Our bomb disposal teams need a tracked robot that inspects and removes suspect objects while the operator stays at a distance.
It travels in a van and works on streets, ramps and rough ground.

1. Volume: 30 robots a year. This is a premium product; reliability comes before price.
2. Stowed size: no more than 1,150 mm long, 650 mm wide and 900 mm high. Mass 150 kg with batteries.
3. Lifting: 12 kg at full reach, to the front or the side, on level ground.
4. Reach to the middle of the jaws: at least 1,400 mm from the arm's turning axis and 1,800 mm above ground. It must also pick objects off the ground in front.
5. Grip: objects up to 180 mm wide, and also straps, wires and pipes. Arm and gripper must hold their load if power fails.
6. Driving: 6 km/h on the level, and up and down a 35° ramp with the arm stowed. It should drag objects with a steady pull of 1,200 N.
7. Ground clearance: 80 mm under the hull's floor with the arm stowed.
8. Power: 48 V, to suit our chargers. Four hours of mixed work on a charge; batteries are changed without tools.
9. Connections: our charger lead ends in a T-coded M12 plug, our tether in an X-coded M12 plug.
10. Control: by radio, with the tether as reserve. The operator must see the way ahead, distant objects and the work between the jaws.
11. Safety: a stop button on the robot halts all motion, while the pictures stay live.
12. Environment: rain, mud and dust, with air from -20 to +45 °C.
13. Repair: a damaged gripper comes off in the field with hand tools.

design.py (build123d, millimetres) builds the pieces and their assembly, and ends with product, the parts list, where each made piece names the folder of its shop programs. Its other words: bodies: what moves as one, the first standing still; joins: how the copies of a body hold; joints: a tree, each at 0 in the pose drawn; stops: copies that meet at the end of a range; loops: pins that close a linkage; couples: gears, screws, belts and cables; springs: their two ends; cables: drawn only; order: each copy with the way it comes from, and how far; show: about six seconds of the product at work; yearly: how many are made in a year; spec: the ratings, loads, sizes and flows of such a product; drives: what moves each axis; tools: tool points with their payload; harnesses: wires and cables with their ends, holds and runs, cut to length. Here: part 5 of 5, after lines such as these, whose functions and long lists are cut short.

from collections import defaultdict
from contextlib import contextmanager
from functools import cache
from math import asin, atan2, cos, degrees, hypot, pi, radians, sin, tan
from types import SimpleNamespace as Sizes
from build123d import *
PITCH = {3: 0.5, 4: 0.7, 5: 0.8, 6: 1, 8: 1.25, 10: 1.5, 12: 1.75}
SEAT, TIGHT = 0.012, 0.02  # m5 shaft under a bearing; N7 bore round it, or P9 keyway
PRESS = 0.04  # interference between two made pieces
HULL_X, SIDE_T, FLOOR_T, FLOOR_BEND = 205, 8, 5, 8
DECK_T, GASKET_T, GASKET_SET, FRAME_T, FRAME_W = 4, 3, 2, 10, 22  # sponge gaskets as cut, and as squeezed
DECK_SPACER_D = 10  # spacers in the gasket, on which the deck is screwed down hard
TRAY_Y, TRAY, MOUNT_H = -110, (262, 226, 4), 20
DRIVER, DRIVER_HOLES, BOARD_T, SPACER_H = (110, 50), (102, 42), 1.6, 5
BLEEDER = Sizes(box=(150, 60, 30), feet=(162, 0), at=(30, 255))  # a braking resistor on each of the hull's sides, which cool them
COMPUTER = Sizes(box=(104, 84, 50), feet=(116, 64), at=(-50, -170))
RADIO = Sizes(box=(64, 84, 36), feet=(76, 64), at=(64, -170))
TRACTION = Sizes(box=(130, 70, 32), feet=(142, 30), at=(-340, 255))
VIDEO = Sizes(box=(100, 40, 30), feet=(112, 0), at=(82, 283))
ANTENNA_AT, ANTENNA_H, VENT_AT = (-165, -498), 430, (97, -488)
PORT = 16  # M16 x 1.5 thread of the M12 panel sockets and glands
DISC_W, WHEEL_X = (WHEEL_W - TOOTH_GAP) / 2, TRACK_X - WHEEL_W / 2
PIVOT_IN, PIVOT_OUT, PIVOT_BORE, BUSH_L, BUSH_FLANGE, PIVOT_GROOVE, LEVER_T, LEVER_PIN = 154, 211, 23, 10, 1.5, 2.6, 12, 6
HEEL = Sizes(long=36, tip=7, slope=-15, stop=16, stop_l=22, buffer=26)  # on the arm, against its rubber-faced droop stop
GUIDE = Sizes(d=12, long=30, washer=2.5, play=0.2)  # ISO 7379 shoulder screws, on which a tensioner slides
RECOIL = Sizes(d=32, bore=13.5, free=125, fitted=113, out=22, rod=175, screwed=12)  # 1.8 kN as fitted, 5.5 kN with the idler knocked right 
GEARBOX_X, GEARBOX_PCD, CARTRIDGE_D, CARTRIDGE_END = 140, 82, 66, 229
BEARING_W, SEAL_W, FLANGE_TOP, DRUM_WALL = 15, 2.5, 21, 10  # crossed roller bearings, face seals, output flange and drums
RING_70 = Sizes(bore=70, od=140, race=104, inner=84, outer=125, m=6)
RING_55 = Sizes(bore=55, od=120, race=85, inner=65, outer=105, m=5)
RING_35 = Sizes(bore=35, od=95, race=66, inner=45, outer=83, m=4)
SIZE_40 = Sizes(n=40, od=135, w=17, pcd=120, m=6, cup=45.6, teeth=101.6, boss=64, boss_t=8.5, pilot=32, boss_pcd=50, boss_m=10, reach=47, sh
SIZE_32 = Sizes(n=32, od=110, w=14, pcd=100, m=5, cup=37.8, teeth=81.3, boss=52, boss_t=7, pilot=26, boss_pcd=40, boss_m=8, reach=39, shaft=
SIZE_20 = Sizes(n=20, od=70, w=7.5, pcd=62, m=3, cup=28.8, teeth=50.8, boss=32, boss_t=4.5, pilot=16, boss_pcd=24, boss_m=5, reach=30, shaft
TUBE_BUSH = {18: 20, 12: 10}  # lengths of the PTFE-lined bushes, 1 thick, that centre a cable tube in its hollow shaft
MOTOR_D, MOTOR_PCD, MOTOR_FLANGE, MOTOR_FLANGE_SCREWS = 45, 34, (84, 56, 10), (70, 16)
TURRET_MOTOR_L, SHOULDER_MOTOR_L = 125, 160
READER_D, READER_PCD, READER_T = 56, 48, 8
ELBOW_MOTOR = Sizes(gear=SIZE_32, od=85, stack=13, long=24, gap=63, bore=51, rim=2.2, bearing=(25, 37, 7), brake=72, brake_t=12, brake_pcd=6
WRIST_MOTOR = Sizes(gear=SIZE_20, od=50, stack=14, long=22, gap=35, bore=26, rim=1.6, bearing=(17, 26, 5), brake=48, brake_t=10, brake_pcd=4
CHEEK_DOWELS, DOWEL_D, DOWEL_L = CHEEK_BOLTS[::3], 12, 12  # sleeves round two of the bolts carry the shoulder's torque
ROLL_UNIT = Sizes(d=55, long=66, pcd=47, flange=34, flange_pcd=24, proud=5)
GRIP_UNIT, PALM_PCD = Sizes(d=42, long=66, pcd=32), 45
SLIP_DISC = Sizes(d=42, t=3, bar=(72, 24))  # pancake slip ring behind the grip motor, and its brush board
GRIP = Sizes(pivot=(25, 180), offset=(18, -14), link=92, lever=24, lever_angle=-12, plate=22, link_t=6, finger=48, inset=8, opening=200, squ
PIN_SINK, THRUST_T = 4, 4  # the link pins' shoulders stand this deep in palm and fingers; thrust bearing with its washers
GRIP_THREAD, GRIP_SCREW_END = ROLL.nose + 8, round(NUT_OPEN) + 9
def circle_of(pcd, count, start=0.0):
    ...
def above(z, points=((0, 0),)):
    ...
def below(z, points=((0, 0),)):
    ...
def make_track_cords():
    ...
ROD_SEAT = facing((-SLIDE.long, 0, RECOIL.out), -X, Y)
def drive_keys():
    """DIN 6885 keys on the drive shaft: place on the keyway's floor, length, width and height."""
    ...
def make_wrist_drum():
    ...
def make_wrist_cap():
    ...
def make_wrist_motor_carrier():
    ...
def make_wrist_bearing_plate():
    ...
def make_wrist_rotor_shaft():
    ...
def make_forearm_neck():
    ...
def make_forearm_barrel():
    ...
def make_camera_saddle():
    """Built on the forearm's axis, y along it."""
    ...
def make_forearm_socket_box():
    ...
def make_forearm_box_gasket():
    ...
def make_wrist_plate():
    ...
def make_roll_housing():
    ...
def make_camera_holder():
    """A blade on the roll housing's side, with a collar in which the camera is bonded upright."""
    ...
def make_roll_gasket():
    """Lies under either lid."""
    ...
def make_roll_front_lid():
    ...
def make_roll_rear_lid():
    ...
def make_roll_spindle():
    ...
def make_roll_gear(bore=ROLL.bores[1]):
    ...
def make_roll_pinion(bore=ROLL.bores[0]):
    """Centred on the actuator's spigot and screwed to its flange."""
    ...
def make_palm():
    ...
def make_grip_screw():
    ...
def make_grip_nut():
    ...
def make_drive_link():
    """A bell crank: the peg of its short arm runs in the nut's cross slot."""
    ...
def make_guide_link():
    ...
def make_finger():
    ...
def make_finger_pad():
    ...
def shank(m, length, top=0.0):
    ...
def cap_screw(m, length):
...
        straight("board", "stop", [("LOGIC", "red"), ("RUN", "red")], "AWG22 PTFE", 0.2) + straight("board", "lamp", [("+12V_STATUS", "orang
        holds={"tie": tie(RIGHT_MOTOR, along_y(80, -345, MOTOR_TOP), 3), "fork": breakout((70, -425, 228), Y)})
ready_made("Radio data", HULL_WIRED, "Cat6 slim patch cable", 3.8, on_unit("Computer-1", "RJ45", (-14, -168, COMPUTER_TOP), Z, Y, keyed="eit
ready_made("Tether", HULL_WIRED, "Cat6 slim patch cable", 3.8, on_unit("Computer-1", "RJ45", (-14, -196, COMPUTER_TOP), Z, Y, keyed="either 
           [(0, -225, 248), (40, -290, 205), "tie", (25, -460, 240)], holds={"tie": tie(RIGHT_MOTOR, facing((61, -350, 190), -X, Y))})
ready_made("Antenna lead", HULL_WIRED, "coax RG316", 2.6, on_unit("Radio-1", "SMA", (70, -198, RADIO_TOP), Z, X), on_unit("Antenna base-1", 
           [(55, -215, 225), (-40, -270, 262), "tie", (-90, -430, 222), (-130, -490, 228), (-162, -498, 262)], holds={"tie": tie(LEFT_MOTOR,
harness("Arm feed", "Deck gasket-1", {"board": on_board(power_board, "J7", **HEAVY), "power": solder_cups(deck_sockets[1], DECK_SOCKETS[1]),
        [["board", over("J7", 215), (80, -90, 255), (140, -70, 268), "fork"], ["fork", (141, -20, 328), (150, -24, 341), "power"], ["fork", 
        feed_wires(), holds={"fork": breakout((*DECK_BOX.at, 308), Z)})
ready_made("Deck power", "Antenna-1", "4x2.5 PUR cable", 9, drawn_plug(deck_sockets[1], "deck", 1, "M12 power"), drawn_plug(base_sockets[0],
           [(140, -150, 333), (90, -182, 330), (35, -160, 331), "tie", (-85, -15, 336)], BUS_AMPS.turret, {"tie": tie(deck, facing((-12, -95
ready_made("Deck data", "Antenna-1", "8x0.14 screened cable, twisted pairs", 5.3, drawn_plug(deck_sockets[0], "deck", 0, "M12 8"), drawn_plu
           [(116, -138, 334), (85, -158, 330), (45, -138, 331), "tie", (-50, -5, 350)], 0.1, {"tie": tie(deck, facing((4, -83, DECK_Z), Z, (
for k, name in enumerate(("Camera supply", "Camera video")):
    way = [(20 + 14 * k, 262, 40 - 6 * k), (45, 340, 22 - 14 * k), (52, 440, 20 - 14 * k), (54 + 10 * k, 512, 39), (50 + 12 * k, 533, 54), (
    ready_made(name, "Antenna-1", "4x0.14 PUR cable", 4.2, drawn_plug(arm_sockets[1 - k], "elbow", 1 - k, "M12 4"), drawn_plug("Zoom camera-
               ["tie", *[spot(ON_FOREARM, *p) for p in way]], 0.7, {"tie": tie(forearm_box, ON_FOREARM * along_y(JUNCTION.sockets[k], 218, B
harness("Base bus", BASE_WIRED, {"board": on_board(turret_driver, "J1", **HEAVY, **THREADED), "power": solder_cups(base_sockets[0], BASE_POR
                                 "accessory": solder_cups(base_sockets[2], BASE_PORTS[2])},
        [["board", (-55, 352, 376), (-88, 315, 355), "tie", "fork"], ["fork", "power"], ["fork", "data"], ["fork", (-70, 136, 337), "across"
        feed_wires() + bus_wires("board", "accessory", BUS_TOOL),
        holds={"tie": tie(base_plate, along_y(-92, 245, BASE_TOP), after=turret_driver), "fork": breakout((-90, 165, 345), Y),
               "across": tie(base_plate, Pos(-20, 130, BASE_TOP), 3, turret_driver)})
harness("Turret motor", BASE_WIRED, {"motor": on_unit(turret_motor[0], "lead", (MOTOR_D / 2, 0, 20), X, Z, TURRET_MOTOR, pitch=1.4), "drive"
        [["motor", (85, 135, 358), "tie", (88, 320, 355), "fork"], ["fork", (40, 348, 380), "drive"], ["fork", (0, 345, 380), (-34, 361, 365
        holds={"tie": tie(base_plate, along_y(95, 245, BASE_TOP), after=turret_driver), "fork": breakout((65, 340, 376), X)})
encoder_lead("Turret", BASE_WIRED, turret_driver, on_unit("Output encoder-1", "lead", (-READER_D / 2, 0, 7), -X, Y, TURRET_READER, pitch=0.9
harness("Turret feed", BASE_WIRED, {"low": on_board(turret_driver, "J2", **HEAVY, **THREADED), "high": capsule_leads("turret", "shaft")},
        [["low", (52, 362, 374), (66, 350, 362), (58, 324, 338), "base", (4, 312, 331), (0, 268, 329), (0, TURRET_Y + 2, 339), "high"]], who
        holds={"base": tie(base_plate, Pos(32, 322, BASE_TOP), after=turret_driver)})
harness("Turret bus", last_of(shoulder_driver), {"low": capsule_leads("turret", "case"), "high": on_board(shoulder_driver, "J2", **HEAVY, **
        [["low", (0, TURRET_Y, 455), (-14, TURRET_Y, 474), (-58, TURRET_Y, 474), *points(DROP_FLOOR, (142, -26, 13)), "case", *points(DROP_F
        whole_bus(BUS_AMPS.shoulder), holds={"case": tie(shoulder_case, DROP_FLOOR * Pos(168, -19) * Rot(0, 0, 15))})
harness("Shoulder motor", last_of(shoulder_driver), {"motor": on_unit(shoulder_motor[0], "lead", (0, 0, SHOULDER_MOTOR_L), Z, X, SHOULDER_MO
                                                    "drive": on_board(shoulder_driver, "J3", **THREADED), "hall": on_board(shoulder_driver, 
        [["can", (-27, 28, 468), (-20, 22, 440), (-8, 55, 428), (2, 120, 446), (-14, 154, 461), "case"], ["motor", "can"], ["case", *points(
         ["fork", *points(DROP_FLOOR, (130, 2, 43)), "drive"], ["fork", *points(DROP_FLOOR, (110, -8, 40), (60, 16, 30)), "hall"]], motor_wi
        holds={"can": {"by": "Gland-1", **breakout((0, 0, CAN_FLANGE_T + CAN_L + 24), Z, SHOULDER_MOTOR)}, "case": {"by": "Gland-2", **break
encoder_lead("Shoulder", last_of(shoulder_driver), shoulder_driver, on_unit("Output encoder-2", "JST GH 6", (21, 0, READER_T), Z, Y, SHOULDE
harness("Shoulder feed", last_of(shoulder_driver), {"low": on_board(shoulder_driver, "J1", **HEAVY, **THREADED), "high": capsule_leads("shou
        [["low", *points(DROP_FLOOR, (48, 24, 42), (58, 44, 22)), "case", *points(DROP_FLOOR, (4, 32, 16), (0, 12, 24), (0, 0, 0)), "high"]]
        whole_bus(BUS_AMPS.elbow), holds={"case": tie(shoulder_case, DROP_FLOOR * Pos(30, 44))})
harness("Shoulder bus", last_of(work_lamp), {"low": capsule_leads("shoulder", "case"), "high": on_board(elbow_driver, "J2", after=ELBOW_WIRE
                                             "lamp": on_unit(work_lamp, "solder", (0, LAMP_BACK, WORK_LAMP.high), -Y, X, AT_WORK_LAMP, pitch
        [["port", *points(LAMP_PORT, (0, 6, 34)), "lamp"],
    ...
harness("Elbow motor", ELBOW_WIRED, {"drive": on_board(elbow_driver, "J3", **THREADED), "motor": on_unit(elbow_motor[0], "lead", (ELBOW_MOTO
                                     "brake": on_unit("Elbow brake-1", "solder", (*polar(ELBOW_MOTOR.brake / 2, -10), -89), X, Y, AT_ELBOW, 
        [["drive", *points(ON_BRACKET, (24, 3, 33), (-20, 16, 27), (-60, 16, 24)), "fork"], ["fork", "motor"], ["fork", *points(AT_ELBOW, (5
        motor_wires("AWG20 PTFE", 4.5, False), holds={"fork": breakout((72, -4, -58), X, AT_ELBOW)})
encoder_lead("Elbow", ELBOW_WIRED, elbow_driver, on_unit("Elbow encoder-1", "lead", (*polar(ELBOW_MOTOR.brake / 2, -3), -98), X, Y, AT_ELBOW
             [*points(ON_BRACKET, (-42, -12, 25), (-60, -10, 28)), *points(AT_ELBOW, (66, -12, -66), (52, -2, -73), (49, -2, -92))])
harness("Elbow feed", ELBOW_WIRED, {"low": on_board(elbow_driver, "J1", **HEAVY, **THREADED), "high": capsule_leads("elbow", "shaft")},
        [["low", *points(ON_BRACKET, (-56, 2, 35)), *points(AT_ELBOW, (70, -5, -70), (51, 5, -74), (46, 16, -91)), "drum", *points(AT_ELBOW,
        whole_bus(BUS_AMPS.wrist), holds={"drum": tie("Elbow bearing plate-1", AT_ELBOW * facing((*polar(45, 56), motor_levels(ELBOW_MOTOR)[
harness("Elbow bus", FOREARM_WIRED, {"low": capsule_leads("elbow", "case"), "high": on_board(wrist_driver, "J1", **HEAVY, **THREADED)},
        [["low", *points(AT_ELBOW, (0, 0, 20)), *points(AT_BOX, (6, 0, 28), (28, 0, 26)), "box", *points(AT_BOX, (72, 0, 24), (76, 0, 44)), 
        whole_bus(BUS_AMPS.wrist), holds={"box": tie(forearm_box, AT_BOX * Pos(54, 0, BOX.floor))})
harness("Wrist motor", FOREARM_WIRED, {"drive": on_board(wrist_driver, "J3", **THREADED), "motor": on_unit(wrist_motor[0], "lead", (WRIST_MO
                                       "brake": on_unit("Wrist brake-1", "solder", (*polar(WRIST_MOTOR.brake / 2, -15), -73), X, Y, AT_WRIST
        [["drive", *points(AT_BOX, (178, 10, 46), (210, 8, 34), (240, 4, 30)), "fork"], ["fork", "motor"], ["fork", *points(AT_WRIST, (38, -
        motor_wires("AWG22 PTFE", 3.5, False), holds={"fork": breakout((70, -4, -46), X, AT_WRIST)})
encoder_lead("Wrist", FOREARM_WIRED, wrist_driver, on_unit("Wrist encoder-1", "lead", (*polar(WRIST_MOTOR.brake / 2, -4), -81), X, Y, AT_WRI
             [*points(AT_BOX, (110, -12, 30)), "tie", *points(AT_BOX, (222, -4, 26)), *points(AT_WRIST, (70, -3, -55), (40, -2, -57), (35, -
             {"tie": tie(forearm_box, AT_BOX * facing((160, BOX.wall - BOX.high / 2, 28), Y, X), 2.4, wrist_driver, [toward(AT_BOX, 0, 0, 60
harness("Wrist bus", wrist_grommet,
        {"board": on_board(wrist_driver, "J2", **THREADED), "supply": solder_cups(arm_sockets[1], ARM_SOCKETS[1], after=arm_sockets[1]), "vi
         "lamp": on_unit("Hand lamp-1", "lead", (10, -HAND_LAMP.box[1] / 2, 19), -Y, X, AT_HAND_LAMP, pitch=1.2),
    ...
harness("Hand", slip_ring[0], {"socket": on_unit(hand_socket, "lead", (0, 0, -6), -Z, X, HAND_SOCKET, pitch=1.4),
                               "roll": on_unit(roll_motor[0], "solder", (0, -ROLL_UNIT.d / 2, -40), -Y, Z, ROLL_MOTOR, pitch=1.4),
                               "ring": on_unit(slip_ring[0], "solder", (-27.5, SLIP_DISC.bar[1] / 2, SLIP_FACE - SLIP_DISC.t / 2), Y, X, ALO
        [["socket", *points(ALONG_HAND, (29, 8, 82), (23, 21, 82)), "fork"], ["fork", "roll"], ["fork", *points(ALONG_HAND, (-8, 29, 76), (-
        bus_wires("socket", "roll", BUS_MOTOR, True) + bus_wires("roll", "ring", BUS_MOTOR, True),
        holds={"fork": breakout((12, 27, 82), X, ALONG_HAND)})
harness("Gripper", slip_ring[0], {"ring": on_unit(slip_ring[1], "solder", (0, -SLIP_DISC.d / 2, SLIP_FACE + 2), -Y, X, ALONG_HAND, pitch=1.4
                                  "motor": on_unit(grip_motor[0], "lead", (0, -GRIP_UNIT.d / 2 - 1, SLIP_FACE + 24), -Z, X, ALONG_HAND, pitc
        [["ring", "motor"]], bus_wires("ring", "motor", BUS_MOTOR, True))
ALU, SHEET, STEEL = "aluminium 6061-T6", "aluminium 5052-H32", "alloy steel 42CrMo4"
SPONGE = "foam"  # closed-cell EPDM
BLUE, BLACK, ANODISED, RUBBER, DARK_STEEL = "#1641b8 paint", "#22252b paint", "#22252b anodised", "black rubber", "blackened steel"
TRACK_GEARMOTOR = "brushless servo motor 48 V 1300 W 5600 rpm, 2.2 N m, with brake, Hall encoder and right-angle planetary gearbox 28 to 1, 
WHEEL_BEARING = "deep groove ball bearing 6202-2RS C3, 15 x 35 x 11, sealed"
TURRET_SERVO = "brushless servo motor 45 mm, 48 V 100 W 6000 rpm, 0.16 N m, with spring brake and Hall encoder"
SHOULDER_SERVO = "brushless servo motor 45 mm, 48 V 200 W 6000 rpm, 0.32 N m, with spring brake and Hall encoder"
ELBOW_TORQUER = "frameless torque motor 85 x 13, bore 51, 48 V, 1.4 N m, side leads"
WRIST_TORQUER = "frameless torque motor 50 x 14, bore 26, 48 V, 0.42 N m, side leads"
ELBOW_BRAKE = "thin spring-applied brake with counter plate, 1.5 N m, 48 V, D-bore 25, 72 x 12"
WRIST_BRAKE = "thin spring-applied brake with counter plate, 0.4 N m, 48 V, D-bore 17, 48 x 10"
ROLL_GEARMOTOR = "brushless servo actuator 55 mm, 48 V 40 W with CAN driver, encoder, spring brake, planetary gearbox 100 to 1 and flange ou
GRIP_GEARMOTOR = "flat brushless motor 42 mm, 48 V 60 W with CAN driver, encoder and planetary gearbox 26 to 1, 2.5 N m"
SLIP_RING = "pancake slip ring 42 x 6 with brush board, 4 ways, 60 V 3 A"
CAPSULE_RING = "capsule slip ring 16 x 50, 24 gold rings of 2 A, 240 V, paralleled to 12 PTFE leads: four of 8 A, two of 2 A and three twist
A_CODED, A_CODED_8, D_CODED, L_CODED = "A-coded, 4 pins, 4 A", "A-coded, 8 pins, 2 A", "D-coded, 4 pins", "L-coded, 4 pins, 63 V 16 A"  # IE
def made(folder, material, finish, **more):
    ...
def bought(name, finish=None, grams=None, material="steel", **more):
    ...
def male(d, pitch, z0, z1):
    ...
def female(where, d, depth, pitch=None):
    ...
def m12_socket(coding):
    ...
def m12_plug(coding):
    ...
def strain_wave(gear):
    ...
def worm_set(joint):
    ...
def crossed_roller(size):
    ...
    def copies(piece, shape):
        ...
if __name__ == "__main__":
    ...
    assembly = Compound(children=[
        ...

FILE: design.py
        *copies("Forearm socket box", make_forearm_socket_box()),  # Forearm socket box
        *copies("Forearm box gasket", make_forearm_box_gasket()),  # Forearm box gasket
        *copies("Forearm neck", make_forearm_neck()),  # Forearm neck
        *copies("Forearm barrel", make_forearm_barrel()),  # Forearm barrel
        *copies("Camera saddle", make_camera_saddle()),  # Camera saddle
        *copies("Wrist drum", make_wrist_drum()),  # Wrist drum
        *copies("Wrist cap", make_wrist_cap()),  # Wrist cap
        *copies("Wrist motor carrier", make_wrist_motor_carrier()),  # Wrist motor carrier
        *copies("Wrist bearing plate", make_wrist_bearing_plate()),  # Wrist bearing plate
        *copies("Wrist rotor shaft", make_wrist_rotor_shaft()),  # Wrist rotor shaft
        *copies("Wrist plate", make_wrist_plate()),  # Wrist plate
        *copies("Roll housing", make_roll_housing()),  # Roll housing
        *copies("Camera holder", make_camera_holder()),  # Camera holder
        *copies("Roll front lid", make_roll_front_lid()),  # Roll front lid
        *copies("Roll rear lid", make_roll_rear_lid()),  # Roll rear lid
        *copies("Roll gasket", make_roll_gasket()),  # Roll gasket
        *copies("Roll spindle", make_roll_spindle()),  # Roll spindle
        *copies("Roll gear", make_roll_gear()),  # Roll gear
        *copies("Roll pinion", make_roll_pinion()),  # Roll pinion
        *copies("Palm", make_palm()),  # Palm
        *copies("Grip screw", make_grip_screw()),  # Grip screw
        *copies("Grip nut", make_grip_nut()),  # Grip nut
        *copies("Drive link", make_drive_link()),  # Drive link
        *copies("Guide link", make_guide_link()),  # Guide link
        *copies("Finger", make_finger()),  # Finger
        *copies("Finger pad", make_finger_pad()),  # Finger pad
        *copies("Track cords", make_track_cords()),  # Track cords
        *copies("Recoil spring", sleeve(RECOIL.bore, RECOIL.d, 0, RECOIL.fitted)),  # Recoil spring
        *copies("Tension rod", revolved(*shank(12, RECOIL.rod), (0, 0))),  # Tension rod
        *copies("Guide screw", shoulder_screw(GUIDE.d, GUIDE.long, 10, 16, 18, 8)),  # Guide screw
        *copies("Washer M12", sleeve(13, 24, 0, GUIDE.washer)),  # Washer M12
        *copies("Axle nut", make_axle_nut()),  # Axle nut
        *copies("Clinch nut", revolved((4, -0.9), (5.4, -0.9), (5.4, 0), (7.9, 0), (7.9, 2), (4, 2))),  # Clinch nut
        *copies("Door nut", revolved((5, -0.9), (6.4, -0.9), (6.4, 0), (8.7, 0), (8.7, 2), (5, 2))),  # Door nut
        *copies("Thumb screw", make_thumb_screw()),  # Thumb screw
        *copies("Dowel sleeve", sleeve(8.4, DOWEL_D + SEAT, -DOWEL_L / 2, DOWEL_L / 2)),  # Dowel sleeve
        *copies("Drive dowel", make_drive_dowel()),  # Drive dowel
        *copies("Droop stop", sleeve(8.4, HEEL.stop, 0, HEEL.stop_l)),  # Droop stop
        *copies("Shoulder screw", shoulder_screw(6, PIN_SINK + GRIP.link_t, 5, 9.5, 10, 4.5)),  # Shoulder screw
        *copies("Lever pin", sleeve(3.6, LEVER_PIN, 0, 32)),  # Lever pin
        *copies("Wheel circlip", circlip(14.3, 2.2, 3.6, 1)),  # Wheel circlip
        *copies("Drive circlip", circlip(23.9, 3, 4.4, 1.2)),  # Drive circlip
        *copies("Spindle circlip", circlip(47, 5.1, 6.9, 2)),  # Spindle circlip
        *copies("Gearbox key", parallel_key(*drive_keys()[0][1:])),  # Gearbox key
        *copies("Sprocket key", parallel_key(*drive_keys()[1][1:])),  # Sprocket key
        *copies("Pivot bush", revolved((20, -BUSH_L), (23.07, -BUSH_L), (23.07, 0), (30, 0), (30, BUSH_FLANGE), (20, BUSH_FLANGE))),  # Pivot bush
        *copies("Tube bush 18", sleeve(18, 20 + PRESS, 0, TUBE_BUSH[18])),  # Tube bush 18
        *copies("Tube bush 12", sleeve(12, 14 + PRESS, 0, TUBE_BUSH[12])),  # Tube bush 12
        *copies("Board spacer", sleeve(3.2, 6, 0, SPACER_H)),  # Board spacer
        *copies("Deck spacer", sleeve(5.3, DECK_SPACER_D, 0, GASKET_SET)),  # Deck spacer
        *copies("Rubber mount", revolved((0, -12), (6, -12), (6, 0), (20, 0), (20, MOUNT_H), (6, MOUNT_H), (6, MOUNT_H - 7), (0, MOUNT_H - 7))),  # Rubber mount
        *copies("Door buffer", revolved((0, -12), (6, -12), (6, 0), (20, 0), (20, MOUNT_H), (0, MOUNT_H))),  # Door buffer

        *copies("Drive seal", revolved((35, 1), (38, 2), (48, 2), (48, 0), (52.2, 0), (52.2, 7), (35, 7), (35, 6), (37, 4), (35, 2))),  # Drive seal
        *copies("Cartridge seal", o_ring(63.5, 1.5)),  # Cartridge seal
        *copies("Roll seal", revolved((55, 1), (57, 2), (60, 2), (60, 0), (63.2, 0), (63.2, 5), (55, 5), (55, 4.2), (56.5, 3), (55, 1.8))),  # Roll seal
        *copies("Pivot seal", o_ring(20, 2)),  # Pivot seal
        *copies("Grip screw seal", o_ring(8, 1.5)),  # Grip screw seal
        *copies("Bonded seal", sleeve(6.7, 11, 0, 1)),  # Bonded seal
        *copies("Cap seal 134", o_ring(111.5, 1.5)),  # Cap seal 134
        *copies("Cap seal 104", o_ring(81.5, 1.5)),  # Cap seal 104
        *copies("Grommet", revolved((4.4, -5), (10, -5), (11, -3.6), (10.4, -3.4), (10.4, 0), (20, 0), (20, 2), (12, 4), (4.4, 4))),  # Grommet
        *copies("Gland", make_gland()),  # Gland
        *copies("Tie mount", make_tie_mount()),  # Tie mount
        *copies("Turret worm", make_worm()),  # Turret worm
        *copies("Turret worm wheel", make_worm_wheel()),  # Turret worm wheel
        *copies("Shoulder worm", make_worm()),  # Shoulder worm
        *copies("Shoulder worm wheel", make_worm_wheel()),  # Shoulder worm wheel
        *copies("Turret motor", servo_case(TURRET_MOTOR_L)),  # Turret motor
        *copies("Turret motor shaft", make_servo_shaft()),  # Turret motor shaft
        *copies("Shoulder motor", servo_case(SHOULDER_MOTOR_L)),  # Shoulder motor
        *copies("Shoulder motor shaft", make_servo_shaft()),  # Shoulder motor shaft
        *copies("Output encoder", encoder_reader(31, READER_D, circle_of(READER_PCD, 2, 90))),  # Output encoder
        *copies("Elbow encoder", encoder_reader(ELBOW_MOTOR.ring + 1, ELBOW_MOTOR.brake, circle_of(ELBOW_MOTOR.brake_pcd, 3, 60))),  # Elbow encoder
        *copies("Wrist encoder", encoder_reader(WRIST_MOTOR.ring + 1, WRIST_MOTOR.brake, circle_of(WRIST_MOTOR.brake_pcd, 3, 60))),  # Wrist encoder
        *copies("Output ring 18", sleeve(18, 30, 4.5, READER_T)),  # Output ring 18
        *copies("Output ring 12", sleeve(12, 23, 4.5, READER_T)),  # Output ring 12
        *copies("Motor ring 25", sleeve(25, 30, 0.5, 3.5)),  # Motor ring 25
        *copies("Motor ring 17", sleeve(17, 23, 0.5, 3.5)),  # Motor ring 17
        *copies("Elbow stator", stator(ELBOW_MOTOR)),  # Elbow stator
        *copies("Elbow rotor", rotor(ELBOW_MOTOR)),  # Elbow rotor
        *copies("Wrist stator", stator(WRIST_MOTOR)),  # Wrist stator
        *copies("Wrist rotor", rotor(WRIST_MOTOR)),  # Wrist rotor
        *copies("Elbow brake", brake_body(ELBOW_MOTOR)),  # Elbow brake
        *copies("Elbow brake disc", brake_disc(ELBOW_MOTOR)),  # Elbow brake disc
        *copies("Wrist brake", brake_body(WRIST_MOTOR)),  # Wrist brake
        *copies("Wrist brake disc", brake_disc(WRIST_MOTOR)),  # Wrist brake disc
        *copies("Roll motor", make_roll_motor()),  # Roll motor
        *copies("Roll motor shaft", make_roll_motor_shaft()),  # Roll motor shaft
        *copies("Grip motor", make_grip_motor()),  # Grip motor
        *copies("Grip motor shaft", make_grip_motor_shaft()),  # Grip motor shaft
        *copies("Thrust bearing", sleeve(10.1, 24, 0, 2)),  # Thrust bearing
        *copies("Thrust washer", sleeve(10.1, 24, 0, 1)),  # Thrust washer
        *copies("Slip ring stator", make_brush_board()),  # Slip ring stator
        *copies("Slip ring rotor", sleeve(6, SLIP_DISC.d, 0.2, SLIP_DISC.t)),  # Slip ring rotor
        *copies("Joint slip ring", make_capsule_case()),  # Joint slip ring
        *copies("Joint slip ring shaft", make_capsule_shaft()),  # Joint slip ring shaft
        *copies("Track gearmotor", make_track_gearmotor()),  # Track gearmotor
        *copies("Track gearmotor output", make_track_gearmotor_output()),  # Track gearmotor output
        *copies("Battery", make_battery()),  # Battery
        *copies("Traction controller", boxed_unit(TRACTION)),  # Traction controller
        *copies("Computer", boxed_unit(COMPUTER)),  # Computer
        *copies("Radio", boxed_unit(RADIO)),  # Radio
        *copies("Video unit", boxed_unit(VIDEO)),  # Video unit
        *copies("Contactor", make_contactor()),  # Contactor
        *copies("Braking resistor", boxed_unit(BLEEDER)),  # Braking resistor
        *copies("Nose camera", make_nose_camera()),  # Nose camera
        *copies("Hand camera", make_hand_camera()),  # Hand camera
        *copies("Hand lamp", make_hand_lamp()),  # Hand lamp
        *copies("Work lamp", make_work_lamp()),  # Work lamp
        *copies("Zoom camera", make_zoom_camera()),  # Zoom camera
        *copies("Main switch", make_main_switch()),  # Main switch
        *copies("Main switch nut", nut(40, 46, 6)),  # Main switch nut
        *copies("Stop button", revolved((0, -30), (16, -30), (16, 0), (22, 0), (22, 5), (14, 5), (14, 10), (30, 10), (30, 16), (22, 20), (0, 20))),  # Stop button
        *copies("Stop button nut", nut(16, 20, 4)),  # Stop button nut
        *copies("Status lamp", revolved((0, -18), (12, -18), (12, 0), (16, 0), (16, 3), (9, 7), (0, 7))),  # Status lamp
        *copies("Status lamp nut", nut(12, 15, 4)),  # Status lamp nut
        *copies("Panel socket", make_panel_socket()),  # Panel socket
        *copies("Power socket", make_panel_socket()),  # Power socket
        *copies("Data socket", make_panel_socket()),  # Data socket
        *copies("Video socket", make_panel_socket()),  # Video socket
        *copies("Tether socket", make_panel_socket()),  # Tether socket
        *copies("Charger socket", make_panel_socket()),  # Charger socket
        *copies("Hand socket", make_hand_socket()),  # Hand socket
        *copies("Cable plug", make_cable_plug()),  # Cable plug
        *copies("Power plug", make_cable_plug()),  # Power plug
        *copies("Data plug", make_cable_plug()),  # Data plug
        *copies("Video plug", make_cable_plug()),  # Video plug
        *copies("Dust cap", revolved((0, -8), (12, -8), (12, 0), (17, 0), (17, 5), (14, 7), (0, 7))),  # Dust cap
        *copies("Pressure vent", revolved((0, -8), (12, -8), (12, 0), (26, 0), (26, 5), (18, 5), (18, 12), (23, 12), (23, 21), (18, 24), (0, 24))),  # Pressure vent
        *copies("Arm vent", make_arm_vent()),  # Arm vent
        *copies("Pressure vent nut", nut(12, 15, 4)),  # Pressure vent nut
        *copies("Antenna base nut", nut(PORT, 19, 6)),  # Antenna base nut
        *copies("Antenna base", revolved((0, -12), (PORT, -12), (PORT, 0), (34, 0), (34, 7), (22, 12), (22, 20), (16, 20), (16, 24), (19, 24), (19, 62), (8, 62), (8, 48), (0, 48))),  # Antenna base
        *copies("Antenna", revolved((0, 50), (8, 50), (8, 62), (17, 62), (14, ANTENNA_H - 18), (19, ANTENNA_H - 12), (19, ANTENNA_H), (0, ANTENNA_H))),  # Antenna
        *copies("Wheel bearing inner ring", inner_ring(15, 35, 11)),  # Wheel bearing inner ring
        *copies("Wheel bearing outer ring", outer_ring(15, 35, 11)),  # Wheel bearing outer ring
        *copies("Drive bearing inner ring", inner_ring(25, 52, 15)),  # Drive bearing inner ring
        *copies("Drive bearing outer ring", outer_ring(25, 52, 15)),  # Drive bearing outer ring
        *copies("Bearing 6805 inner ring", inner_ring(25, 37, 7)),  # Bearing 6805 inner ring
        *copies("Bearing 6805 outer ring", outer_ring(25, 37, 7)),  # Bearing 6805 outer ring
        *copies("Bearing 6803 inner ring", inner_ring(17, 26, 5)),  # Bearing 6803 inner ring
        *copies("Bearing 6803 outer ring", outer_ring(17, 26, 5)),  # Bearing 6803 outer ring
        *copies("Bearing 6901 inner ring", inner_ring(12, 24, 6)),  # Bearing 6901 inner ring
        *copies("Bearing 6901 outer ring", outer_ring(12, 24, 6)),  # Bearing 6901 outer ring
        *copies("Bearing 688 inner ring", inner_ring(8, 16, 5)),  # Bearing 688 inner ring
        *copies("Bearing 688 outer ring", outer_ring(8, 16, 5)),  # Bearing 688 outer ring
        *copies("Bearing 6808 inner ring", inner_ring(40, 52, 7)),  # Bearing 6808 inner ring
        *copies("Bearing 6808 outer ring", outer_ring(40, 52, 7)),  # Bearing 6808 outer ring
        *copies("Bearing 6810 inner ring", inner_ring(50, 65, 7)),  # Bearing 6810 inner ring
        *copies("Bearing 6810 outer ring", outer_ring(50, 65, 7)),  # Bearing 6810 outer ring
        *copies("Crossed roller 70 outer ring", roller_outer_ring(RING_70)),  # Crossed roller 70 outer ring
        *copies("Crossed roller 70 inner ring", roller_inner_ring(RING_70)),  # Crossed roller 70 inner ring
        *copies("Face seal 140", face_seal(RING_70.od)),  # Face seal 140
        *copies("Crossed roller 55 outer ring", roller_outer_ring(RING_55)),  # Crossed roller 55 outer ring
        *copies("Crossed roller 55 inner ring", roller_inner_ring(RING_55)),  # Crossed roller 55 inner ring
        *copies("Face seal 120", face_seal(RING_55.od)),  # Face seal 120
        *copies("Crossed roller 35 outer ring", roller_outer_ring(RING_35)),  # Crossed roller 35 outer ring
        *copies("Crossed roller 35 inner ring", roller_inner_ring(RING_35)),  # Crossed roller 35 inner ring
        *copies("Face seal 95", face_seal(RING_35.od)),  # Face seal 95
        *copies("Circular spline 40", circular_spline(SIZE_40)),  # Circular spline 40
        *copies("Flexspline 40", flexspline(SIZE_40)),  # Flexspline 40
        *copies("Wave generator 40", wave_generator(SIZE_40)),  # Wave generator 40
        *copies("Circular spline 32", circular_spline(SIZE_32)),  # Circular spline 32
        *copies("Flexspline 32", flexspline(SIZE_32)),  # Flexspline 32
        *copies("Wave generator 32", wave_generator(SIZE_32)),  # Wave generator 32
        *copies("Circular spline 20", circular_spline(SIZE_20)),  # Circular spline 20
        *copies("Flexspline 20", flexspline(SIZE_20)),  # Flexspline 20
        *copies("Wave generator 20", wave_generator(SIZE_20)),  # Wave generator 20
        *copies("Button screw M3x8", button_screw(3, 8)),  # Button screw M3x8
        *copies("Button screw M3x12", button_screw(3, 12)),  # Button screw M3x12
        *copies("Button screw M4x10", button_screw(4, 10)),  # Button screw M4x10
        *copies("Button screw M4x16", button_screw(4, 16)),  # Button screw M4x16
        *copies("Button screw M5x12", button_screw(5, 12)),  # Button screw M5x12
        *copies("Button screw M6x30", button_screw(6, 30)),  # Button screw M6x30
        *copies("Cap screw M3x10", cap_screw(3, 10)),  # Cap screw M3x10
        *copies("Cap screw M3x12", cap_screw(3, 12)),  # Cap screw M3x12
        *copies("Cap screw M3x16", cap_screw(3, 16)),  # Cap screw M3x16
        *copies("Cap screw M3x25", cap_screw(3, 25)),  # Cap screw M3x25
        *copies("Cap screw M3x30", cap_screw(3, 30)),  # Cap screw M3x30
        *copies("Cap screw M3x50", cap_screw(3, 50)),  # Cap screw M3x50
        *copies("Cap screw M4x8", cap_screw(4, 8)),  # Cap screw M4x8
        *copies("Cap screw M4x10", cap_screw(4, 10)),  # Cap screw M4x10
        *copies("Cap screw M4x12", cap_screw(4, 12)),  # Cap screw M4x12
        *copies("Cap screw M4x16", cap_screw(4, 16)),  # Cap screw M4x16
        *copies("Cap screw M4x20", cap_screw(4, 20)),  # Cap screw M4x20
        *copies("Cap screw M5x12", cap_screw(5, 12)),  # Cap screw M5x12
        *copies("Cap screw M5x16", cap_screw(5, 16)),  # Cap screw M5x16
        *copies("Cap screw M5x20", cap_screw(5, 20)),  # Cap screw M5x20
        *copies("Cap screw M5x25", cap_screw(5, 25)),  # Cap screw M5x25
        *copies("Cap screw M5x60", cap_screw(5, 60)),  # Cap screw M5x60
        *copies("Cap screw M5x65", cap_screw(5, 65)),  # Cap screw M5x65
        *copies("Cap screw M6x10", cap_screw(6, 10)),  # Cap screw M6x10
        *copies("Cap screw M6x16", cap_screw(6, 16)),  # Cap screw M6x16
        *copies("Cap screw M6x20", cap_screw(6, 20)),  # Cap screw M6x20
        *copies("Cap screw M6x25", cap_screw(6, 25)),  # Cap screw M6x25
        *copies("Cap screw M6x65", cap_screw(6, 65)),  # Cap screw M6x65
        *copies("Cap screw M6x75", cap_screw(6, 75)),  # Cap screw M6x75
        *copies("Cap screw M8x20", cap_screw(8, 20)),  # Cap screw M8x20
        *copies("Cap screw M8x25", cap_screw(8, 25)),  # Cap screw M8x25
        *copies("Cap screw M8x30", cap_screw(8, 30)),  # Cap screw M8x30
        *copies("Cap screw M8x55", cap_screw(8, 55)),  # Cap screw M8x55
        *copies("Cap screw M8x60", cap_screw(8, 60)),  # Cap screw M8x60
        *copies("Cap screw M10x25", cap_screw(10, 25)),  # Cap screw M10x25
        *copies("Flush screw M3x10", flush_screw(3, 10)),  # Flush screw M3x10
        *copies("Flush screw M5x14", flush_screw(5, 14)),  # Flush screw M5x14
    ])

product = {
    "name": "Tracked bomb disposal robot",
    "yearly": 30,
    "pieces": {
        "Belly plate": made("belly_plate", SHEET, BLUE),
        "Side plate": made("side_plate", SHEET, BLUE),
        "Floor rail": made("floor_rail", ALU, BLUE),
        "Jack block": made("jack_block", ALU, BLUE),
        "Pivot housing": made("pivot_housing", ALU, BLUE),
        "Pivot spacer": made("pivot_spacer", ALU, "aluminium"),
        "Bulkhead": made("bulkhead", SHEET, BLUE),
        "Battery runner": made("battery_runner", SHEET, "aluminium"),
        "Deck frame": made("deck_frame", SHEET, BLUE),
        "Deck gasket": made("deck_gasket", SPONGE, RUBBER),
        "Fore deck": made("fore_deck", SHEET, BLUE),
        "Deck cover": made("deck_cover", SHEET, BLUE),
        "Battery door": made("battery_door", SHEET, BLUE),
        "Door post": made("door_post", ALU, BLUE),
        "Door gasket": made("door_gasket", SPONGE, RUBBER),
        "Turret seat": made("turret_seat", ALU, "aluminium"),
        "Electronics tray": made("electronics_tray", SHEET, "aluminium"),
        "Tail panel": made("tail_panel", SHEET, BLACK),
        "Panel gasket": made("panel_gasket", "rubber NBR", RUBBER),
        "Deck socket box": made("deck_socket_box", ALU, ANODISED),
        "Deck box gasket": made("deck_box_gasket", "rubber NBR", RUBBER),
        "Power board": made("power_board", "FR4", "green plastic"),
        "Joint driver": made("joint_driver", "FR4", "green plastic"),
        "Track": made("track", "rubber NR", RUBBER),
        "Road wheel": made("road_wheel", ALU, ANODISED),
        "Tyre": made("tyre", "rubber NR", RUBBER),
        "Idler": made("idler", ALU, ANODISED),
        "Return roller": made("return_roller", ALU, ANODISED),
        "Wheel spacer": made("wheel_spacer", ALU, "aluminium"),
        "Hub cap": made("hub_cap", ALU, ANODISED),
        "Stub axle": made("stub_axle", STEEL, BLUE),
        "Idler axle": made("idler_axle", STEEL, BLUE),
        "Roller axle": made("roller_axle", STEEL, DARK_STEEL, threads=male(12, PITCH[12], HULL_X - WHEEL_X - 4, HULL_X - WHEEL_X - 24)),
        "Swing arm": made("swing_arm", "structural steel S355", BLUE),
        "Pivot shaft": made("pivot_shaft", STEEL, "nickel"),
        "Spring lever": made("spring_lever", "structural steel S355", "zinc steel"),
        "Left spring": made("left_spring", "spring steel", DARK_STEEL),
        "Right spring": made("right_spring", "spring steel", DARK_STEEL),
        "Left end spring": made("left_end_spring", "spring steel", DARK_STEEL),
        "Right end spring": made("right_end_spring", "spring steel", DARK_STEEL),
        "Spring seat": made("spring_seat", "stainless steel 304", "stainless steel"),
        "Bump block": made("bump_block", ALU, BLUE),
        "Bump pad": made("bump_pad", "rubber NR", RUBBER),
        "Droop buffer": made("droop_buffer", "rubber NR", RUBBER),
        "Tensioner slide": made("tensioner_slide", "structural steel S355", BLUE, threads=female([ROD_SEAT], 12, RECOIL.screwed + 3)),
        "Nut plate": made("nut_plate", "structural steel S355", "zinc steel"),
        "Bearing cartridge": made("bearing_cartridge", ALU, ANODISED),
        "Drive shaft": made("drive_shaft", STEEL, DARK_STEEL),
        "Sprocket": made("sprocket", "aluminium 7075-T6", ANODISED),
        "Sprocket disc": made("sprocket_disc", ALU, ANODISED),
        "Sprocket washer": made("sprocket_washer", ALU, ANODISED),
        "Base plate": made("base_plate", SHEET, BLACK),
        "Base rear wall": made("base_rear_wall", SHEET, BLACK),
        "Base front wall": made("base_front_wall", SHEET, BLACK),
        "Base hood": made("base_hood", SHEET, BLACK),
        "Hood lid": made("hood_lid", SHEET, BLACK),
        "Hood lid gasket": made("hood_lid_gasket", "rubber NBR", RUBBER),
        "Motor cowl": made("motor_cowl", "PA12", "black plastic"),
        "Turret drum": made("turret_drum", ALU, ANODISED),
        "Turret gear case": made("turret_gear_case", ALU, ANODISED),
        "Turret body": made("turret_body", ALU, ANODISED),
        "Output flange": made("output_flange", "aluminium 7075-T6", ANODISED),
        "Input shaft": made("input_shaft", STEEL, "steel"),
        "Motor flange": made("motor_flange", ALU, ANODISED),
        "Turret cable tube": made("turret_cable_tube", "stainless steel 304", "stainless steel"),
        "Shoulder cable tube": made("shoulder_cable_tube", "stainless steel 304", "stainless steel"),
        "Elbow cable tube": made("elbow_cable_tube", "stainless steel 304", "stainless steel"),
        "Wrist cable tube": made("wrist_cable_tube", "stainless steel 304", "stainless steel"),
        "Ring anchor": made("ring_anchor", "PA12", "black plastic"),
        "Elbow ring anchor": made("elbow_ring_anchor", "PA12", "black plastic"),
        "Shoulder drum": made("shoulder_drum", ALU, ANODISED),
        "Shoulder gear case": made("shoulder_gear_case", ALU, ANODISED),
        "Shoulder knuckle": made("shoulder_knuckle", ALU, ANODISED),
        "Knuckle cap": made("knuckle_cap", ALU, ANODISED),
        "Can flange": made("can_flange", SHEET, BLACK),
        "Motor can": made("motor_can", ALU, BLACK),
        "Can end": made("can_end", ALU, BLACK),
        "Shoulder case": made("shoulder_case", ALU, ANODISED),
        "Shoulder cover": made("shoulder_cover", ALU, ANODISED),
        "Shoulder gasket": made("shoulder_gasket", "rubber NBR", RUBBER),
        "Upper arm tube": made("upper_arm_tube", ALU, BLACK),
        "Link flange": made("link_flange", ALU, BLACK),
        "Accessory clamp": made("accessory_clamp", ALU, ANODISED),
        "Elbow drum": made("elbow_drum", ALU, ANODISED),
        "Elbow cap": made("elbow_cap", ALU, ANODISED),
        "Elbow motor carrier": made("elbow_motor_carrier", ALU, "aluminium"),
        "Elbow bearing plate": made("elbow_bearing_plate", ALU, "aluminium"),
        "Elbow rotor shaft": made("elbow_rotor_shaft", "aluminium 7075-T6", "aluminium"),
        "Driver bracket": made("driver_bracket", SHEET, "aluminium"),
        "Forearm box": made("forearm_box", ALU, ANODISED),
        "Forearm lid": made("forearm_lid", SHEET, ANODISED),
        "Forearm gasket": made("forearm_gasket", "rubber NBR", RUBBER),
        "Forearm socket box": made("forearm_socket_box", ALU, ANODISED),
        "Forearm box gasket": made("forearm_box_gasket", "rubber NBR", RUBBER),
        "Forearm neck": made("forearm_neck", ALU, ANODISED),
        "Forearm barrel": made("forearm_barrel", ALU, ANODISED),
        "Camera saddle": made("camera_saddle", "PA12", "black plastic"),
        "Wrist drum": made("wrist_drum", ALU, ANODISED),
        "Wrist cap": made("wrist_cap", ALU, ANODISED),
        "Wrist motor carrier": made("wrist_motor_carrier", ALU, "aluminium"),
        "Wrist bearing plate": made("wrist_bearing_plate", ALU, "aluminium"),
        "Wrist rotor shaft": made("wrist_rotor_shaft", "aluminium 7075-T6", "aluminium"),
        "Wrist plate": made("wrist_plate", "aluminium 7075-T6", ANODISED),
        "Roll housing": made("roll_housing", ALU, ANODISED),
        "Camera holder": made("camera_holder", "PA12", "black plastic"),
        "Roll front lid": made("roll_front_lid", ALU, ANODISED),
        "Roll rear lid": made("roll_rear_lid", SHEET, ANODISED),
        "Roll gasket": made("roll_gasket", "rubber NBR", RUBBER),
        "Roll spindle": made("roll_spindle", "aluminium 7075-T6", ANODISED),
        "Roll gear": made("roll_gear", "case-hardening steel 16MnCr5", "steel"),
        "Roll pinion": made("roll_pinion", "case-hardening steel 16MnCr5", "steel"),
        "Palm": made("palm", "aluminium 7075-T6", ANODISED),
        "Grip screw": made("grip_screw", "phosphor bronze", "bronze", threads=male(10, 1.5, GRIP_THREAD, GRIP_SCREW_END)),
        "Grip nut": made("grip_nut", STEEL, "nickel", threads=female(above(GRIP.nut[1] / 2), 10, GRIP.nut[1])),
        "Drive link": made("drive_link", STEEL, "nickel"),
        "Guide link": made("guide_link", "stainless steel 304", "stainless steel"),
        "Finger": made("finger", "aluminium 7075-T6", "aluminium"),
        "Finger pad": made("finger_pad", "rubber NBR", RUBBER),
        "Track cords": bought("endless ribbed aramid cord belt 100 x 1.6, 20 kN, with 66 riveted guide teeth pressed from 2 mm stainless, punched and primed", "light grey fabric", 2050, "fabric"),
        "Recoil spring": bought(f"polyurethane die spring ISO 10069, {RECOIL.d} x {RECOIL.bore} x {RECOIL.free}, 90 Shore A, 150 N/mm", RUBBER, 100, "rubber PU"),
        "Tension rod": bought(f"ROD M12x{RECOIL.rod}"),
        "Guide screw": bought("shoulder screw 12 x 30, M10, ISO 7379, 12.9", DARK_STEEL, 49, threads=male(10, 1.5, 0, -16)),
        "Washer M12": bought("ISO7089 M12"),
        "Axle nut": bought("ISO7040 M12"),
        "Clinch nut": bought("CLINCH M4"),
        "Door nut": bought("CLINCH M5"),
        "Thumb screw": bought("knurled thumb screw DIN 464 M5 x 16, stainless", "stainless steel", 16, threads=male(5, 0.8, 0, -16)),
        "Dowel sleeve": bought("hardened dowel sleeve 8.4 x 12 x 12", "steel", 5),
        "Drive dowel": bought("ISO2338 10x20"),
        "Droop stop": bought("stainless spacer sleeve 8.4 x 16 x 22", "stainless steel", 25),
        "Shoulder screw": bought("shoulder screw 6 x 10, M5, ISO 7379, 12.9", DARK_STEEL, 6, threads=male(5, 0.8, 0, -9.5)),
        "Lever pin": bought("spring pin ISO 8752 6 x 32", DARK_STEEL, 4.5, "spring steel"),
        "Wheel circlip": bought("shaft circlip DIN 471 15 x 1, groove 14.3 x 1.1", DARK_STEEL, 0.7, "spring steel", flexible=True),
        "Drive circlip": bought("shaft circlip DIN 471 25 x 1.2, groove 23.9 x 1.3", DARK_STEEL, 1.9, "spring steel", flexible=True),
        "Spindle circlip": bought("shaft circlip DIN 471 50 x 2, groove 47 x 2.15", DARK_STEEL, 10, "spring steel", flexible=True),
        "Gearbox key": bought("parallel key DIN 6885 A 6 x 6 x 28", "steel", 7),
        "Sprocket key": bought("parallel key DIN 6885 A 8 x 7 x 22", "steel", 9),
        "Pivot bush": bought("flanged bush, PTFE-lined 20 x 23 x 11.5", "bronze", 12, "bronze"),
        "Tube bush 18": bought("wrapped bush, PTFE-lined 18 x 20 x 20", "bronze", 9, "bronze"),
        "Tube bush 12": bought("wrapped bush, PTFE-lined 12 x 14 x 10", "bronze", 3, "bronze"),
        "Board spacer": bought("nylon spacer sleeve 3.2 x 6 x 5", "white plastic", 0.1, "PA6"),
        "Deck spacer": bought("aluminium spacer 5.3 x 10 x 2", "aluminium", 0.3, "aluminium"),
        "Rubber mount": bought("rubber buffer 20 x 20, M6 stud and M6 thread", RUBBER, 16, "rubber NR", threads=male(6, 1, 0, -12) + female(above(MOUNT_H), 6, 7)),
        "Door buffer": bought("rubber buffer 20 x 20, M6 stud", RUBBER, 13, "rubber NR", threads=male(6, 1, 0, -12)),
        "Drive seal": bought("shaft seal 35 x 52 x 7 AS, double lip", RUBBER, 14, "rubber NBR"),
        "Cartridge seal": bought("ORING 63.5x1.5"),
        "Roll seal": bought("shaft seal 55 x 63 x 5, double lip", RUBBER, 4, "rubber NBR"),
        "Pivot seal": bought("ORING 20x2"),
        "Grip screw seal": bought("ORING 8x1.5"),
        "Bonded seal": bought("bonded seal M6, 6.7 x 11 x 1, nitrile, 400 bar", "zinc steel", 0.4),
        "Cap seal 134": bought("ORING 111.5x1.5"),
        "Cap seal 104": bought("ORING 81.5x1.5"),
        "Grommet": bought("barbed rubber cable grommet 10 x 4", RUBBER, 1, "rubber EPDM"),
        "Gland": bought("brass cable gland M16 x 1.5, 4 to 8 mm", "nickel", 22, "brass", threads=male(PORT, 1.5, 0, -7)),
        "Tie mount": bought("adhesive cable tie mount 13 x 13", "black plastic", 0.4, "PA6"),
        "Turret worm": bought(worm_set("turret"), "steel", 150),
        "Turret worm wheel": bought(worm_set("turret"), "bronze", 85, "bronze"),
        "Shoulder worm": bought(worm_set("shoulder"), "steel", 150),
        "Shoulder worm wheel": bought(worm_set("shoulder"), "bronze", 85, "bronze"),
        "Turret motor": bought(TURRET_SERVO, "black paint", 780, threads=female(below(0, circle_of(MOTOR_PCD, 4, 45)), 4, 8)),
        "Turret motor shaft": bought(TURRET_SERVO, "steel", 130),
        "Shoulder motor": bought(SHOULDER_SERVO, "black paint", 1150, threads=female(below(0, circle_of(MOTOR_PCD, 4, 45)), 4, 8)),
        "Shoulder motor shaft": bought(SHOULDER_SERVO, "steel", 130),
        "Output encoder": bought("absolute magnetic encoder reader 56, 18 bit, SSI, 3.3 V", "green plastic", 20, "PBT-GF30"),
        "Elbow encoder": bought("dual absolute magnetic encoder reader 72, 18 bit, SSI, 3.3 V", "green plastic", 30, "PBT-GF30"),
        "Wrist encoder": bought("dual absolute magnetic encoder reader 48, 18 bit, SSI, 3.3 V", "green plastic", 15, "PBT-GF30"),
        "Output ring 18": bought("magnetic encoder ring 30, bore 18", DARK_STEEL, 11),
        "Output ring 12": bought("magnetic encoder ring 23, bore 12", DARK_STEEL, 7),
        "Motor ring 25": bought("magnetic encoder ring 30, bore 25", DARK_STEEL, 5),
        "Motor ring 17": bought("magnetic encoder ring 23, bore 17", DARK_STEEL, 4),
        "Elbow stator": bought(ELBOW_TORQUER, "copper", 335),
        "Elbow rotor": bought(ELBOW_TORQUER, "steel", 120),
        "Wrist stator": bought(WRIST_TORQUER, "copper", 110),
        "Wrist rotor": bought(WRIST_TORQUER, "steel", 40),
        "Elbow brake": bought(ELBOW_BRAKE, "zinc steel", 250),
        "Elbow brake disc": bought(ELBOW_BRAKE, DARK_STEEL, 30),
        "Wrist brake": bought(WRIST_BRAKE, "zinc steel", 90),
        "Wrist brake disc": bought(WRIST_BRAKE, DARK_STEEL, 12),
        "Roll motor": bought(ROLL_GEARMOTOR, "black paint", 360, threads=female(above(0, circle_of(ROLL_UNIT.pcd, 4, 45)), 3, 7)),
        "Roll motor shaft": bought(ROLL_GEARMOTOR, "aluminium", 60, "aluminium", threads=female(above(ROLL_UNIT.proud, circle_of(ROLL_UNIT.flange_pcd, 6)), 3, 7)),
        "Grip motor": bought(GRIP_GEARMOTOR, "black paint", 300, threads=female(above(0, circle_of(GRIP_UNIT.pcd, 3, 90)), 3, 7)),
        "Grip motor shaft": bought(GRIP_GEARMOTOR, "steel", 21),
        "Thrust bearing": bought("needle thrust bearing AXK 1024", "steel", 3),
        "Thrust washer": bought("hardened thrust washer AS 1024", "steel", 3),
        "Slip ring stator": bought(SLIP_RING, "black plastic", 10, "PBT-GF30"),
        "Slip ring rotor": bought(SLIP_RING, "brass", 10, "PBT-GF30"),
        "Joint slip ring": bought(CAPSULE_RING, "aluminium", 16, "aluminium"),
        "Joint slip ring shaft": bought(CAPSULE_RING, "black plastic", 9, "PBT-GF30"),
        "Track gearmotor": bought(TRACK_GEARMOTOR, "dark grey paint", 6400, threads=female(above(0, circle_of(GEARBOX_PCD, 4, 45)), 6, 13)),
        "Track gearmotor output": bought(TRACK_GEARMOTOR, "steel", 210),
        "Battery": bought("lithium-ion battery pack 48 V 20 Ah with protection circuit and thermistor, 40 A, 20 A charge, which it refuses below 0 and above 45 C, in an aluminium drawer case", "#4b5320 paint", 5800, "aluminium"),
        "Traction controller": bought("four-quadrant brushless motor controller 48 V 35 A, 70 A peak, CAN, isolated enable input, brake output", "aluminium", 500, "aluminium"),
        "Computer": bought("fanless vehicle computer 12 V 12 W with CAN, Ethernet switch and tilt sensor", "dark grey paint", 650, "aluminium"),
        "Radio": bought("mesh radio 2.4 GHz, 12 V 8 W, Ethernet", "aluminium", 300, "aluminium"),
        "Video unit": bought("four-channel video encoder for balanced HD inputs, 12 V 5 W, single-pair Ethernet", "aluminium", 280, "aluminium"),
        "Contactor": bought("sealed DC contactor 100 A, coil 48 V 4 W, with leads", "black plastic", 190, "PBT-GF30"),
        "Braking resistor": bought("aluminium-housed braking resistor 4.7 ohm 200 W, five times that for 10 s, with thermal cut-out and leads", "aluminium", 450, "aluminium"),
        "Nose camera": bought("driving camera with two LED lamps on leads of their own, 12 V 6 W, IP67, with panel seal", BLACK, 220, "aluminium"),
        "Hand camera": bought("bullet camera 19 x 50 with 110 degree lens, balanced HD video, 12 V 1 W, D-coded M8 socket, IP67", BLACK, 35, "aluminium"),
        "Hand lamp": bought("LED flood lamp 12 V 2 W, IP67", BLACK, 45, "aluminium"),
        "Work lamp": bought("LED spot lamp 12 V 6 W, IP67, with bracket and booted solder tags", BLACK, 210, "aluminium"),
        "Zoom camera": bought("30 x zoom camera with aiming camera and laser, CAN, balanced HD video, 12 V 8 W, IP67", BLACK, 560, "aluminium", threads=female(zoom_sockets(), 12, 9, 1)),
        "Main switch": bought("battery main switch 60 V 100 A, M40 body, with leads, IP67", "black plastic", 180, "PBT-GF30", threads=male(40, 1.5, 0, -14)),
        "Main switch nut": bought("panel nut M40 x 1.5", "nickel", 28, "brass", threads=female(above(6), 40, 6, 1.5)),
        "Stop button": bought("emergency stop button 16 mm, 30 head, 1 NC, 60 V 2 A, IP67", "#5a1512 plastic", 25, "PA6", threads=male(16, 1, 0, -30)),
        "Stop button nut": bought("panel nut M16 x 1", "zinc steel", 4, threads=female(above(4), 16, 4, 1)),
        "Status lamp": bought("LED pilot lamp 12 V, M12, IP67", "black plastic", 8, "PA6", threads=male(12, 1.5, 0, -18)),
        "Status lamp nut": bought("panel nut M12 x 1.5", "zinc steel", 2, threads=female(above(4), 12, 4, 1.5)),
        "Panel socket": m12_socket(A_CODED),
        "Power socket": m12_socket(L_CODED),
        "Data socket": m12_socket(A_CODED_8),
        "Video socket": m12_socket(D_CODED),
        "Tether socket": m12_socket("X-coded, 8 pins, Cat6"),
        "Charger socket": m12_socket("T-coded, 4 pins, 63 V 12 A"),
        "Hand socket": bought("M8 panel plug, A-coded, 4 pins, 60 V 4 A, front mounting M10, with leads, IP67", "nickel", 8, "brass", threads=male(10, 1.5, 0, -6)),
        "Cable plug": m12_plug(A_CODED),
        "Power plug": m12_plug(L_CODED),
        "Data plug": m12_plug(A_CODED_8),
        "Video plug": m12_plug(D_CODED),
        "Dust cap": bought("M12 screw cap", "black plastic", 2, "PA6", threads=male(12, 1, 0, -8)),
        "Pressure vent": bought("membrane pressure vent M12 x 1.5, with panel seal", "grey plastic", 12, "PA6", threads=male(12, 1.5, 0, -8)),
        "Arm vent": bought("stainless membrane pressure vent M8, with seal", "stainless steel", 11, threads=male(8, 1.25, 0, -5)),
        "Pressure vent nut": bought("panel nut M12 x 1.5", "zinc steel", 2, threads=female(above(4), 12, 4, 1.5)),
        "Antenna base nut": bought("panel nut M16 x 1.5", "nickel", 6, "brass", threads=female(above(6), PORT, 6, 1.5)),
        "Antenna base": bought("antenna bulkhead base with spring and panel seal, 50 ohm, SMA inside", "chrome", 120, "brass", threads=male(PORT, 1.5, 0, -12) + female(above(62), 8, 14)),
        "Antenna": bought("whip antenna 2.4 GHz, 6 dBi", "black plastic", 110, "glass fibre", threads=male(8, 1.25, 62, 50)),
        "Wheel bearing inner ring": bought(WHEEL_BEARING, "steel", 14),
        "Wheel bearing outer ring": bought(WHEEL_BEARING, "steel", 31),
        "Drive bearing inner ring": bought("BEARING 6205"),
        "Drive bearing outer ring": bought("BEARING 6205"),
        "Bearing 6805 inner ring": bought("BEARING 6805"),
        "Bearing 6805 outer ring": bought("BEARING 6805"),
        "Bearing 6803 inner ring": bought("BEARING 6803"),
        "Bearing 6803 outer ring": bought("BEARING 6803"),
        "Bearing 6901 inner ring": bought("BEARING 6901"),
        "Bearing 6901 outer ring": bought("BEARING 6901"),
        "Bearing 688 inner ring": bought("BEARING 688"),
        "Bearing 688 outer ring": bought("BEARING 688"),
        "Bearing 6808 inner ring": bought("thin-section ball bearing 40 x 52 x 7, sealed", "steel", 12),
        "Bearing 6808 outer ring": bought("thin-section ball bearing 40 x 52 x 7, sealed", "steel", 21),
        "Bearing 6810 inner ring": bought("thin-section ball bearing 50 x 65 x 7, sealed", "steel", 19),

        "Bearing 6810 outer ring": bought("thin-section ball bearing 50 x 65 x 7, sealed", "steel", 33),
        "Crossed roller 70 outer ring": bought(crossed_roller(RING_70), "steel", 800),
        "Crossed roller 70 inner ring": bought(crossed_roller(RING_70), "steel", 500, threads=female(above(BEARING_W, circle_of(RING_70.inner, 8)), RING_70.m, BEARING_W)),
        "Face seal 140": bought("axial lip seal 140 x 145 x 4", RUBBER, 3, "rubber NBR"),
        "Crossed roller 55 outer ring": bought(crossed_roller(RING_55), "steel", 631),
        "Crossed roller 55 inner ring": bought(crossed_roller(RING_55), "steel", 369, threads=female(above(BEARING_W, circle_of(RING_55.inner, 8)), RING_55.m, BEARING_W)),
        "Face seal 120": bought("axial lip seal 120 x 125 x 4", RUBBER, 3, "rubber NBR"),
        "Crossed roller 35 outer ring": bought(crossed_roller(RING_35), "steel", 371),
        "Crossed roller 35 inner ring": bought(crossed_roller(RING_35), "steel", 249, threads=female(above(BEARING_W, circle_of(RING_35.inner, 8)), RING_35.m, BEARING_W)),
        "Face seal 95": bought("axial lip seal 95 x 100 x 4", RUBBER, 3, "rubber NBR"),
        "Circular spline 40": bought(strain_wave(SIZE_40), "steel", 850),
        "Flexspline 40": bought(strain_wave(SIZE_40), "steel", 340),
        "Wave generator 40": bought(strain_wave(SIZE_40), "steel", 470),
        "Circular spline 32": bought(strain_wave(SIZE_32), "steel", 445),
        "Flexspline 32": bought(strain_wave(SIZE_32), "steel", 178),
        "Wave generator 32": bought(strain_wave(SIZE_32), "steel", 235),
        "Circular spline 20": bought(strain_wave(SIZE_20), "steel", 130),
        "Flexspline 20": bought(strain_wave(SIZE_20), "steel", 56),
        "Wave generator 20": bought(strain_wave(SIZE_20), "steel", 70),
        "Button screw M3x8": bought("ISO7380 M3x8", DARK_STEEL),
        "Button screw M3x12": bought("ISO7380 M3x12", DARK_STEEL),
        "Button screw M4x10": bought("ISO7380 M4x10", DARK_STEEL),
        "Button screw M4x16": bought("ISO7380 M4x16", DARK_STEEL),
        "Button screw M5x12": bought("ISO7380 M5x12", DARK_STEEL),
        "Button screw M6x30": bought("ISO7380 M6x30", "stainless steel"),
        "Cap screw M3x10": bought("ISO4762 M3x10", DARK_STEEL),
        "Cap screw M3x12": bought("ISO4762 M3x12", DARK_STEEL),
        "Cap screw M3x16": bought("ISO4762 M3x16", DARK_STEEL),
        "Cap screw M3x25": bought("ISO4762 M3x25", DARK_STEEL),
        "Cap screw M3x30": bought("ISO4762 M3x30", DARK_STEEL),
        "Cap screw M3x50": bought("ISO4762 M3x50", DARK_STEEL),
        "Cap screw M4x8": bought("ISO4762 M4x8", DARK_STEEL),
        "Cap screw M4x10": bought("ISO4762 M4x10", DARK_STEEL),
        "Cap screw M4x12": bought("ISO4762 M4x12", DARK_STEEL),
        "Cap screw M4x16": bought("ISO4762 M4x16", DARK_STEEL),
        "Cap screw M4x20": bought("ISO4762 M4x20", DARK_STEEL),
        "Cap screw M5x12": bought("ISO4762 M5x12", DARK_STEEL),
        "Cap screw M5x16": bought("ISO4762 M5x16", DARK_STEEL),
        "Cap screw M5x20": bought("ISO4762 M5x20", DARK_STEEL),
        "Cap screw M5x25": bought("ISO4762 M5x25", DARK_STEEL),
        "Cap screw M5x60": bought("ISO4762 M5x60", DARK_STEEL),
        "Cap screw M5x65": bought("ISO4762 M5x65", DARK_STEEL),
        "Cap screw M6x10": bought("ISO4762 M6x10", DARK_STEEL),
        "Cap screw M6x16": bought("ISO4762 M6x16", DARK_STEEL),
        "Cap screw M6x20": bought("ISO4762 M6x20", DARK_STEEL),
        "Cap screw M6x25": bought("ISO4762 M6x25", DARK_STEEL),
        "Cap screw M6x65": bought("ISO4762 M6x65", DARK_STEEL),
        "Cap screw M6x75": bought("ISO4762 M6x75", DARK_STEEL),
        "Cap screw M8x20": bought("ISO4762 M8x20", DARK_STEEL),
        "Cap screw M8x25": bought("ISO4762 M8x25", DARK_STEEL),
        "Cap screw M8x30": bought("ISO4762 M8x30", DARK_STEEL),
        "Cap screw M8x55": bought("ISO4762 M8x55", DARK_STEEL),
        "Cap screw M8x60": bought("ISO4762 M8x60", DARK_STEEL),
        "Cap screw M10x25": bought("ISO4762 M10x25", DARK_STEEL),
        "Flush screw M3x10": bought("ISO10642 M3x10", DARK_STEEL),
        "Flush screw M5x14": bought("ISO10642 M5x14", BLUE),
    },
    "bodies": dict(bodies),
    "joins": joins,
    "joints": joints,
    "stops": stops,
    "loops": loops,
    "couples": couples,
    "springs": springs,
    "drives": drives,
    "tools": [{"on": palm, "at": spot(hand(GRIP.pivot[1] + GRIP.link + GRIP.finger / 2)), "payload_kg": 12}],
    "harnesses": harnesses,
    "cables": LANYARDS,
    "order": steps[0],
    "show": [{"move": {"shoulder": 75, "elbow": 75}, "seconds": 1.5},
             {"move": {"shoulder": 170, "elbow": 103, "wrist pitch": -25, "gripper": 22}, "seconds": 1.5},
             {"move": {"gripper": 4}, "seconds": 1},
             {"move": {"shoulder": 110, "elbow": 110, "wrist pitch": 10, "wrist roll": 180, "turret": 70, "left track": -360, "right track": -360}, "seconds": 2.5}],
    "spec": {"size": [650, 1150, None], "grams": 150000, "volts": 48, "run_hours": 4},
}
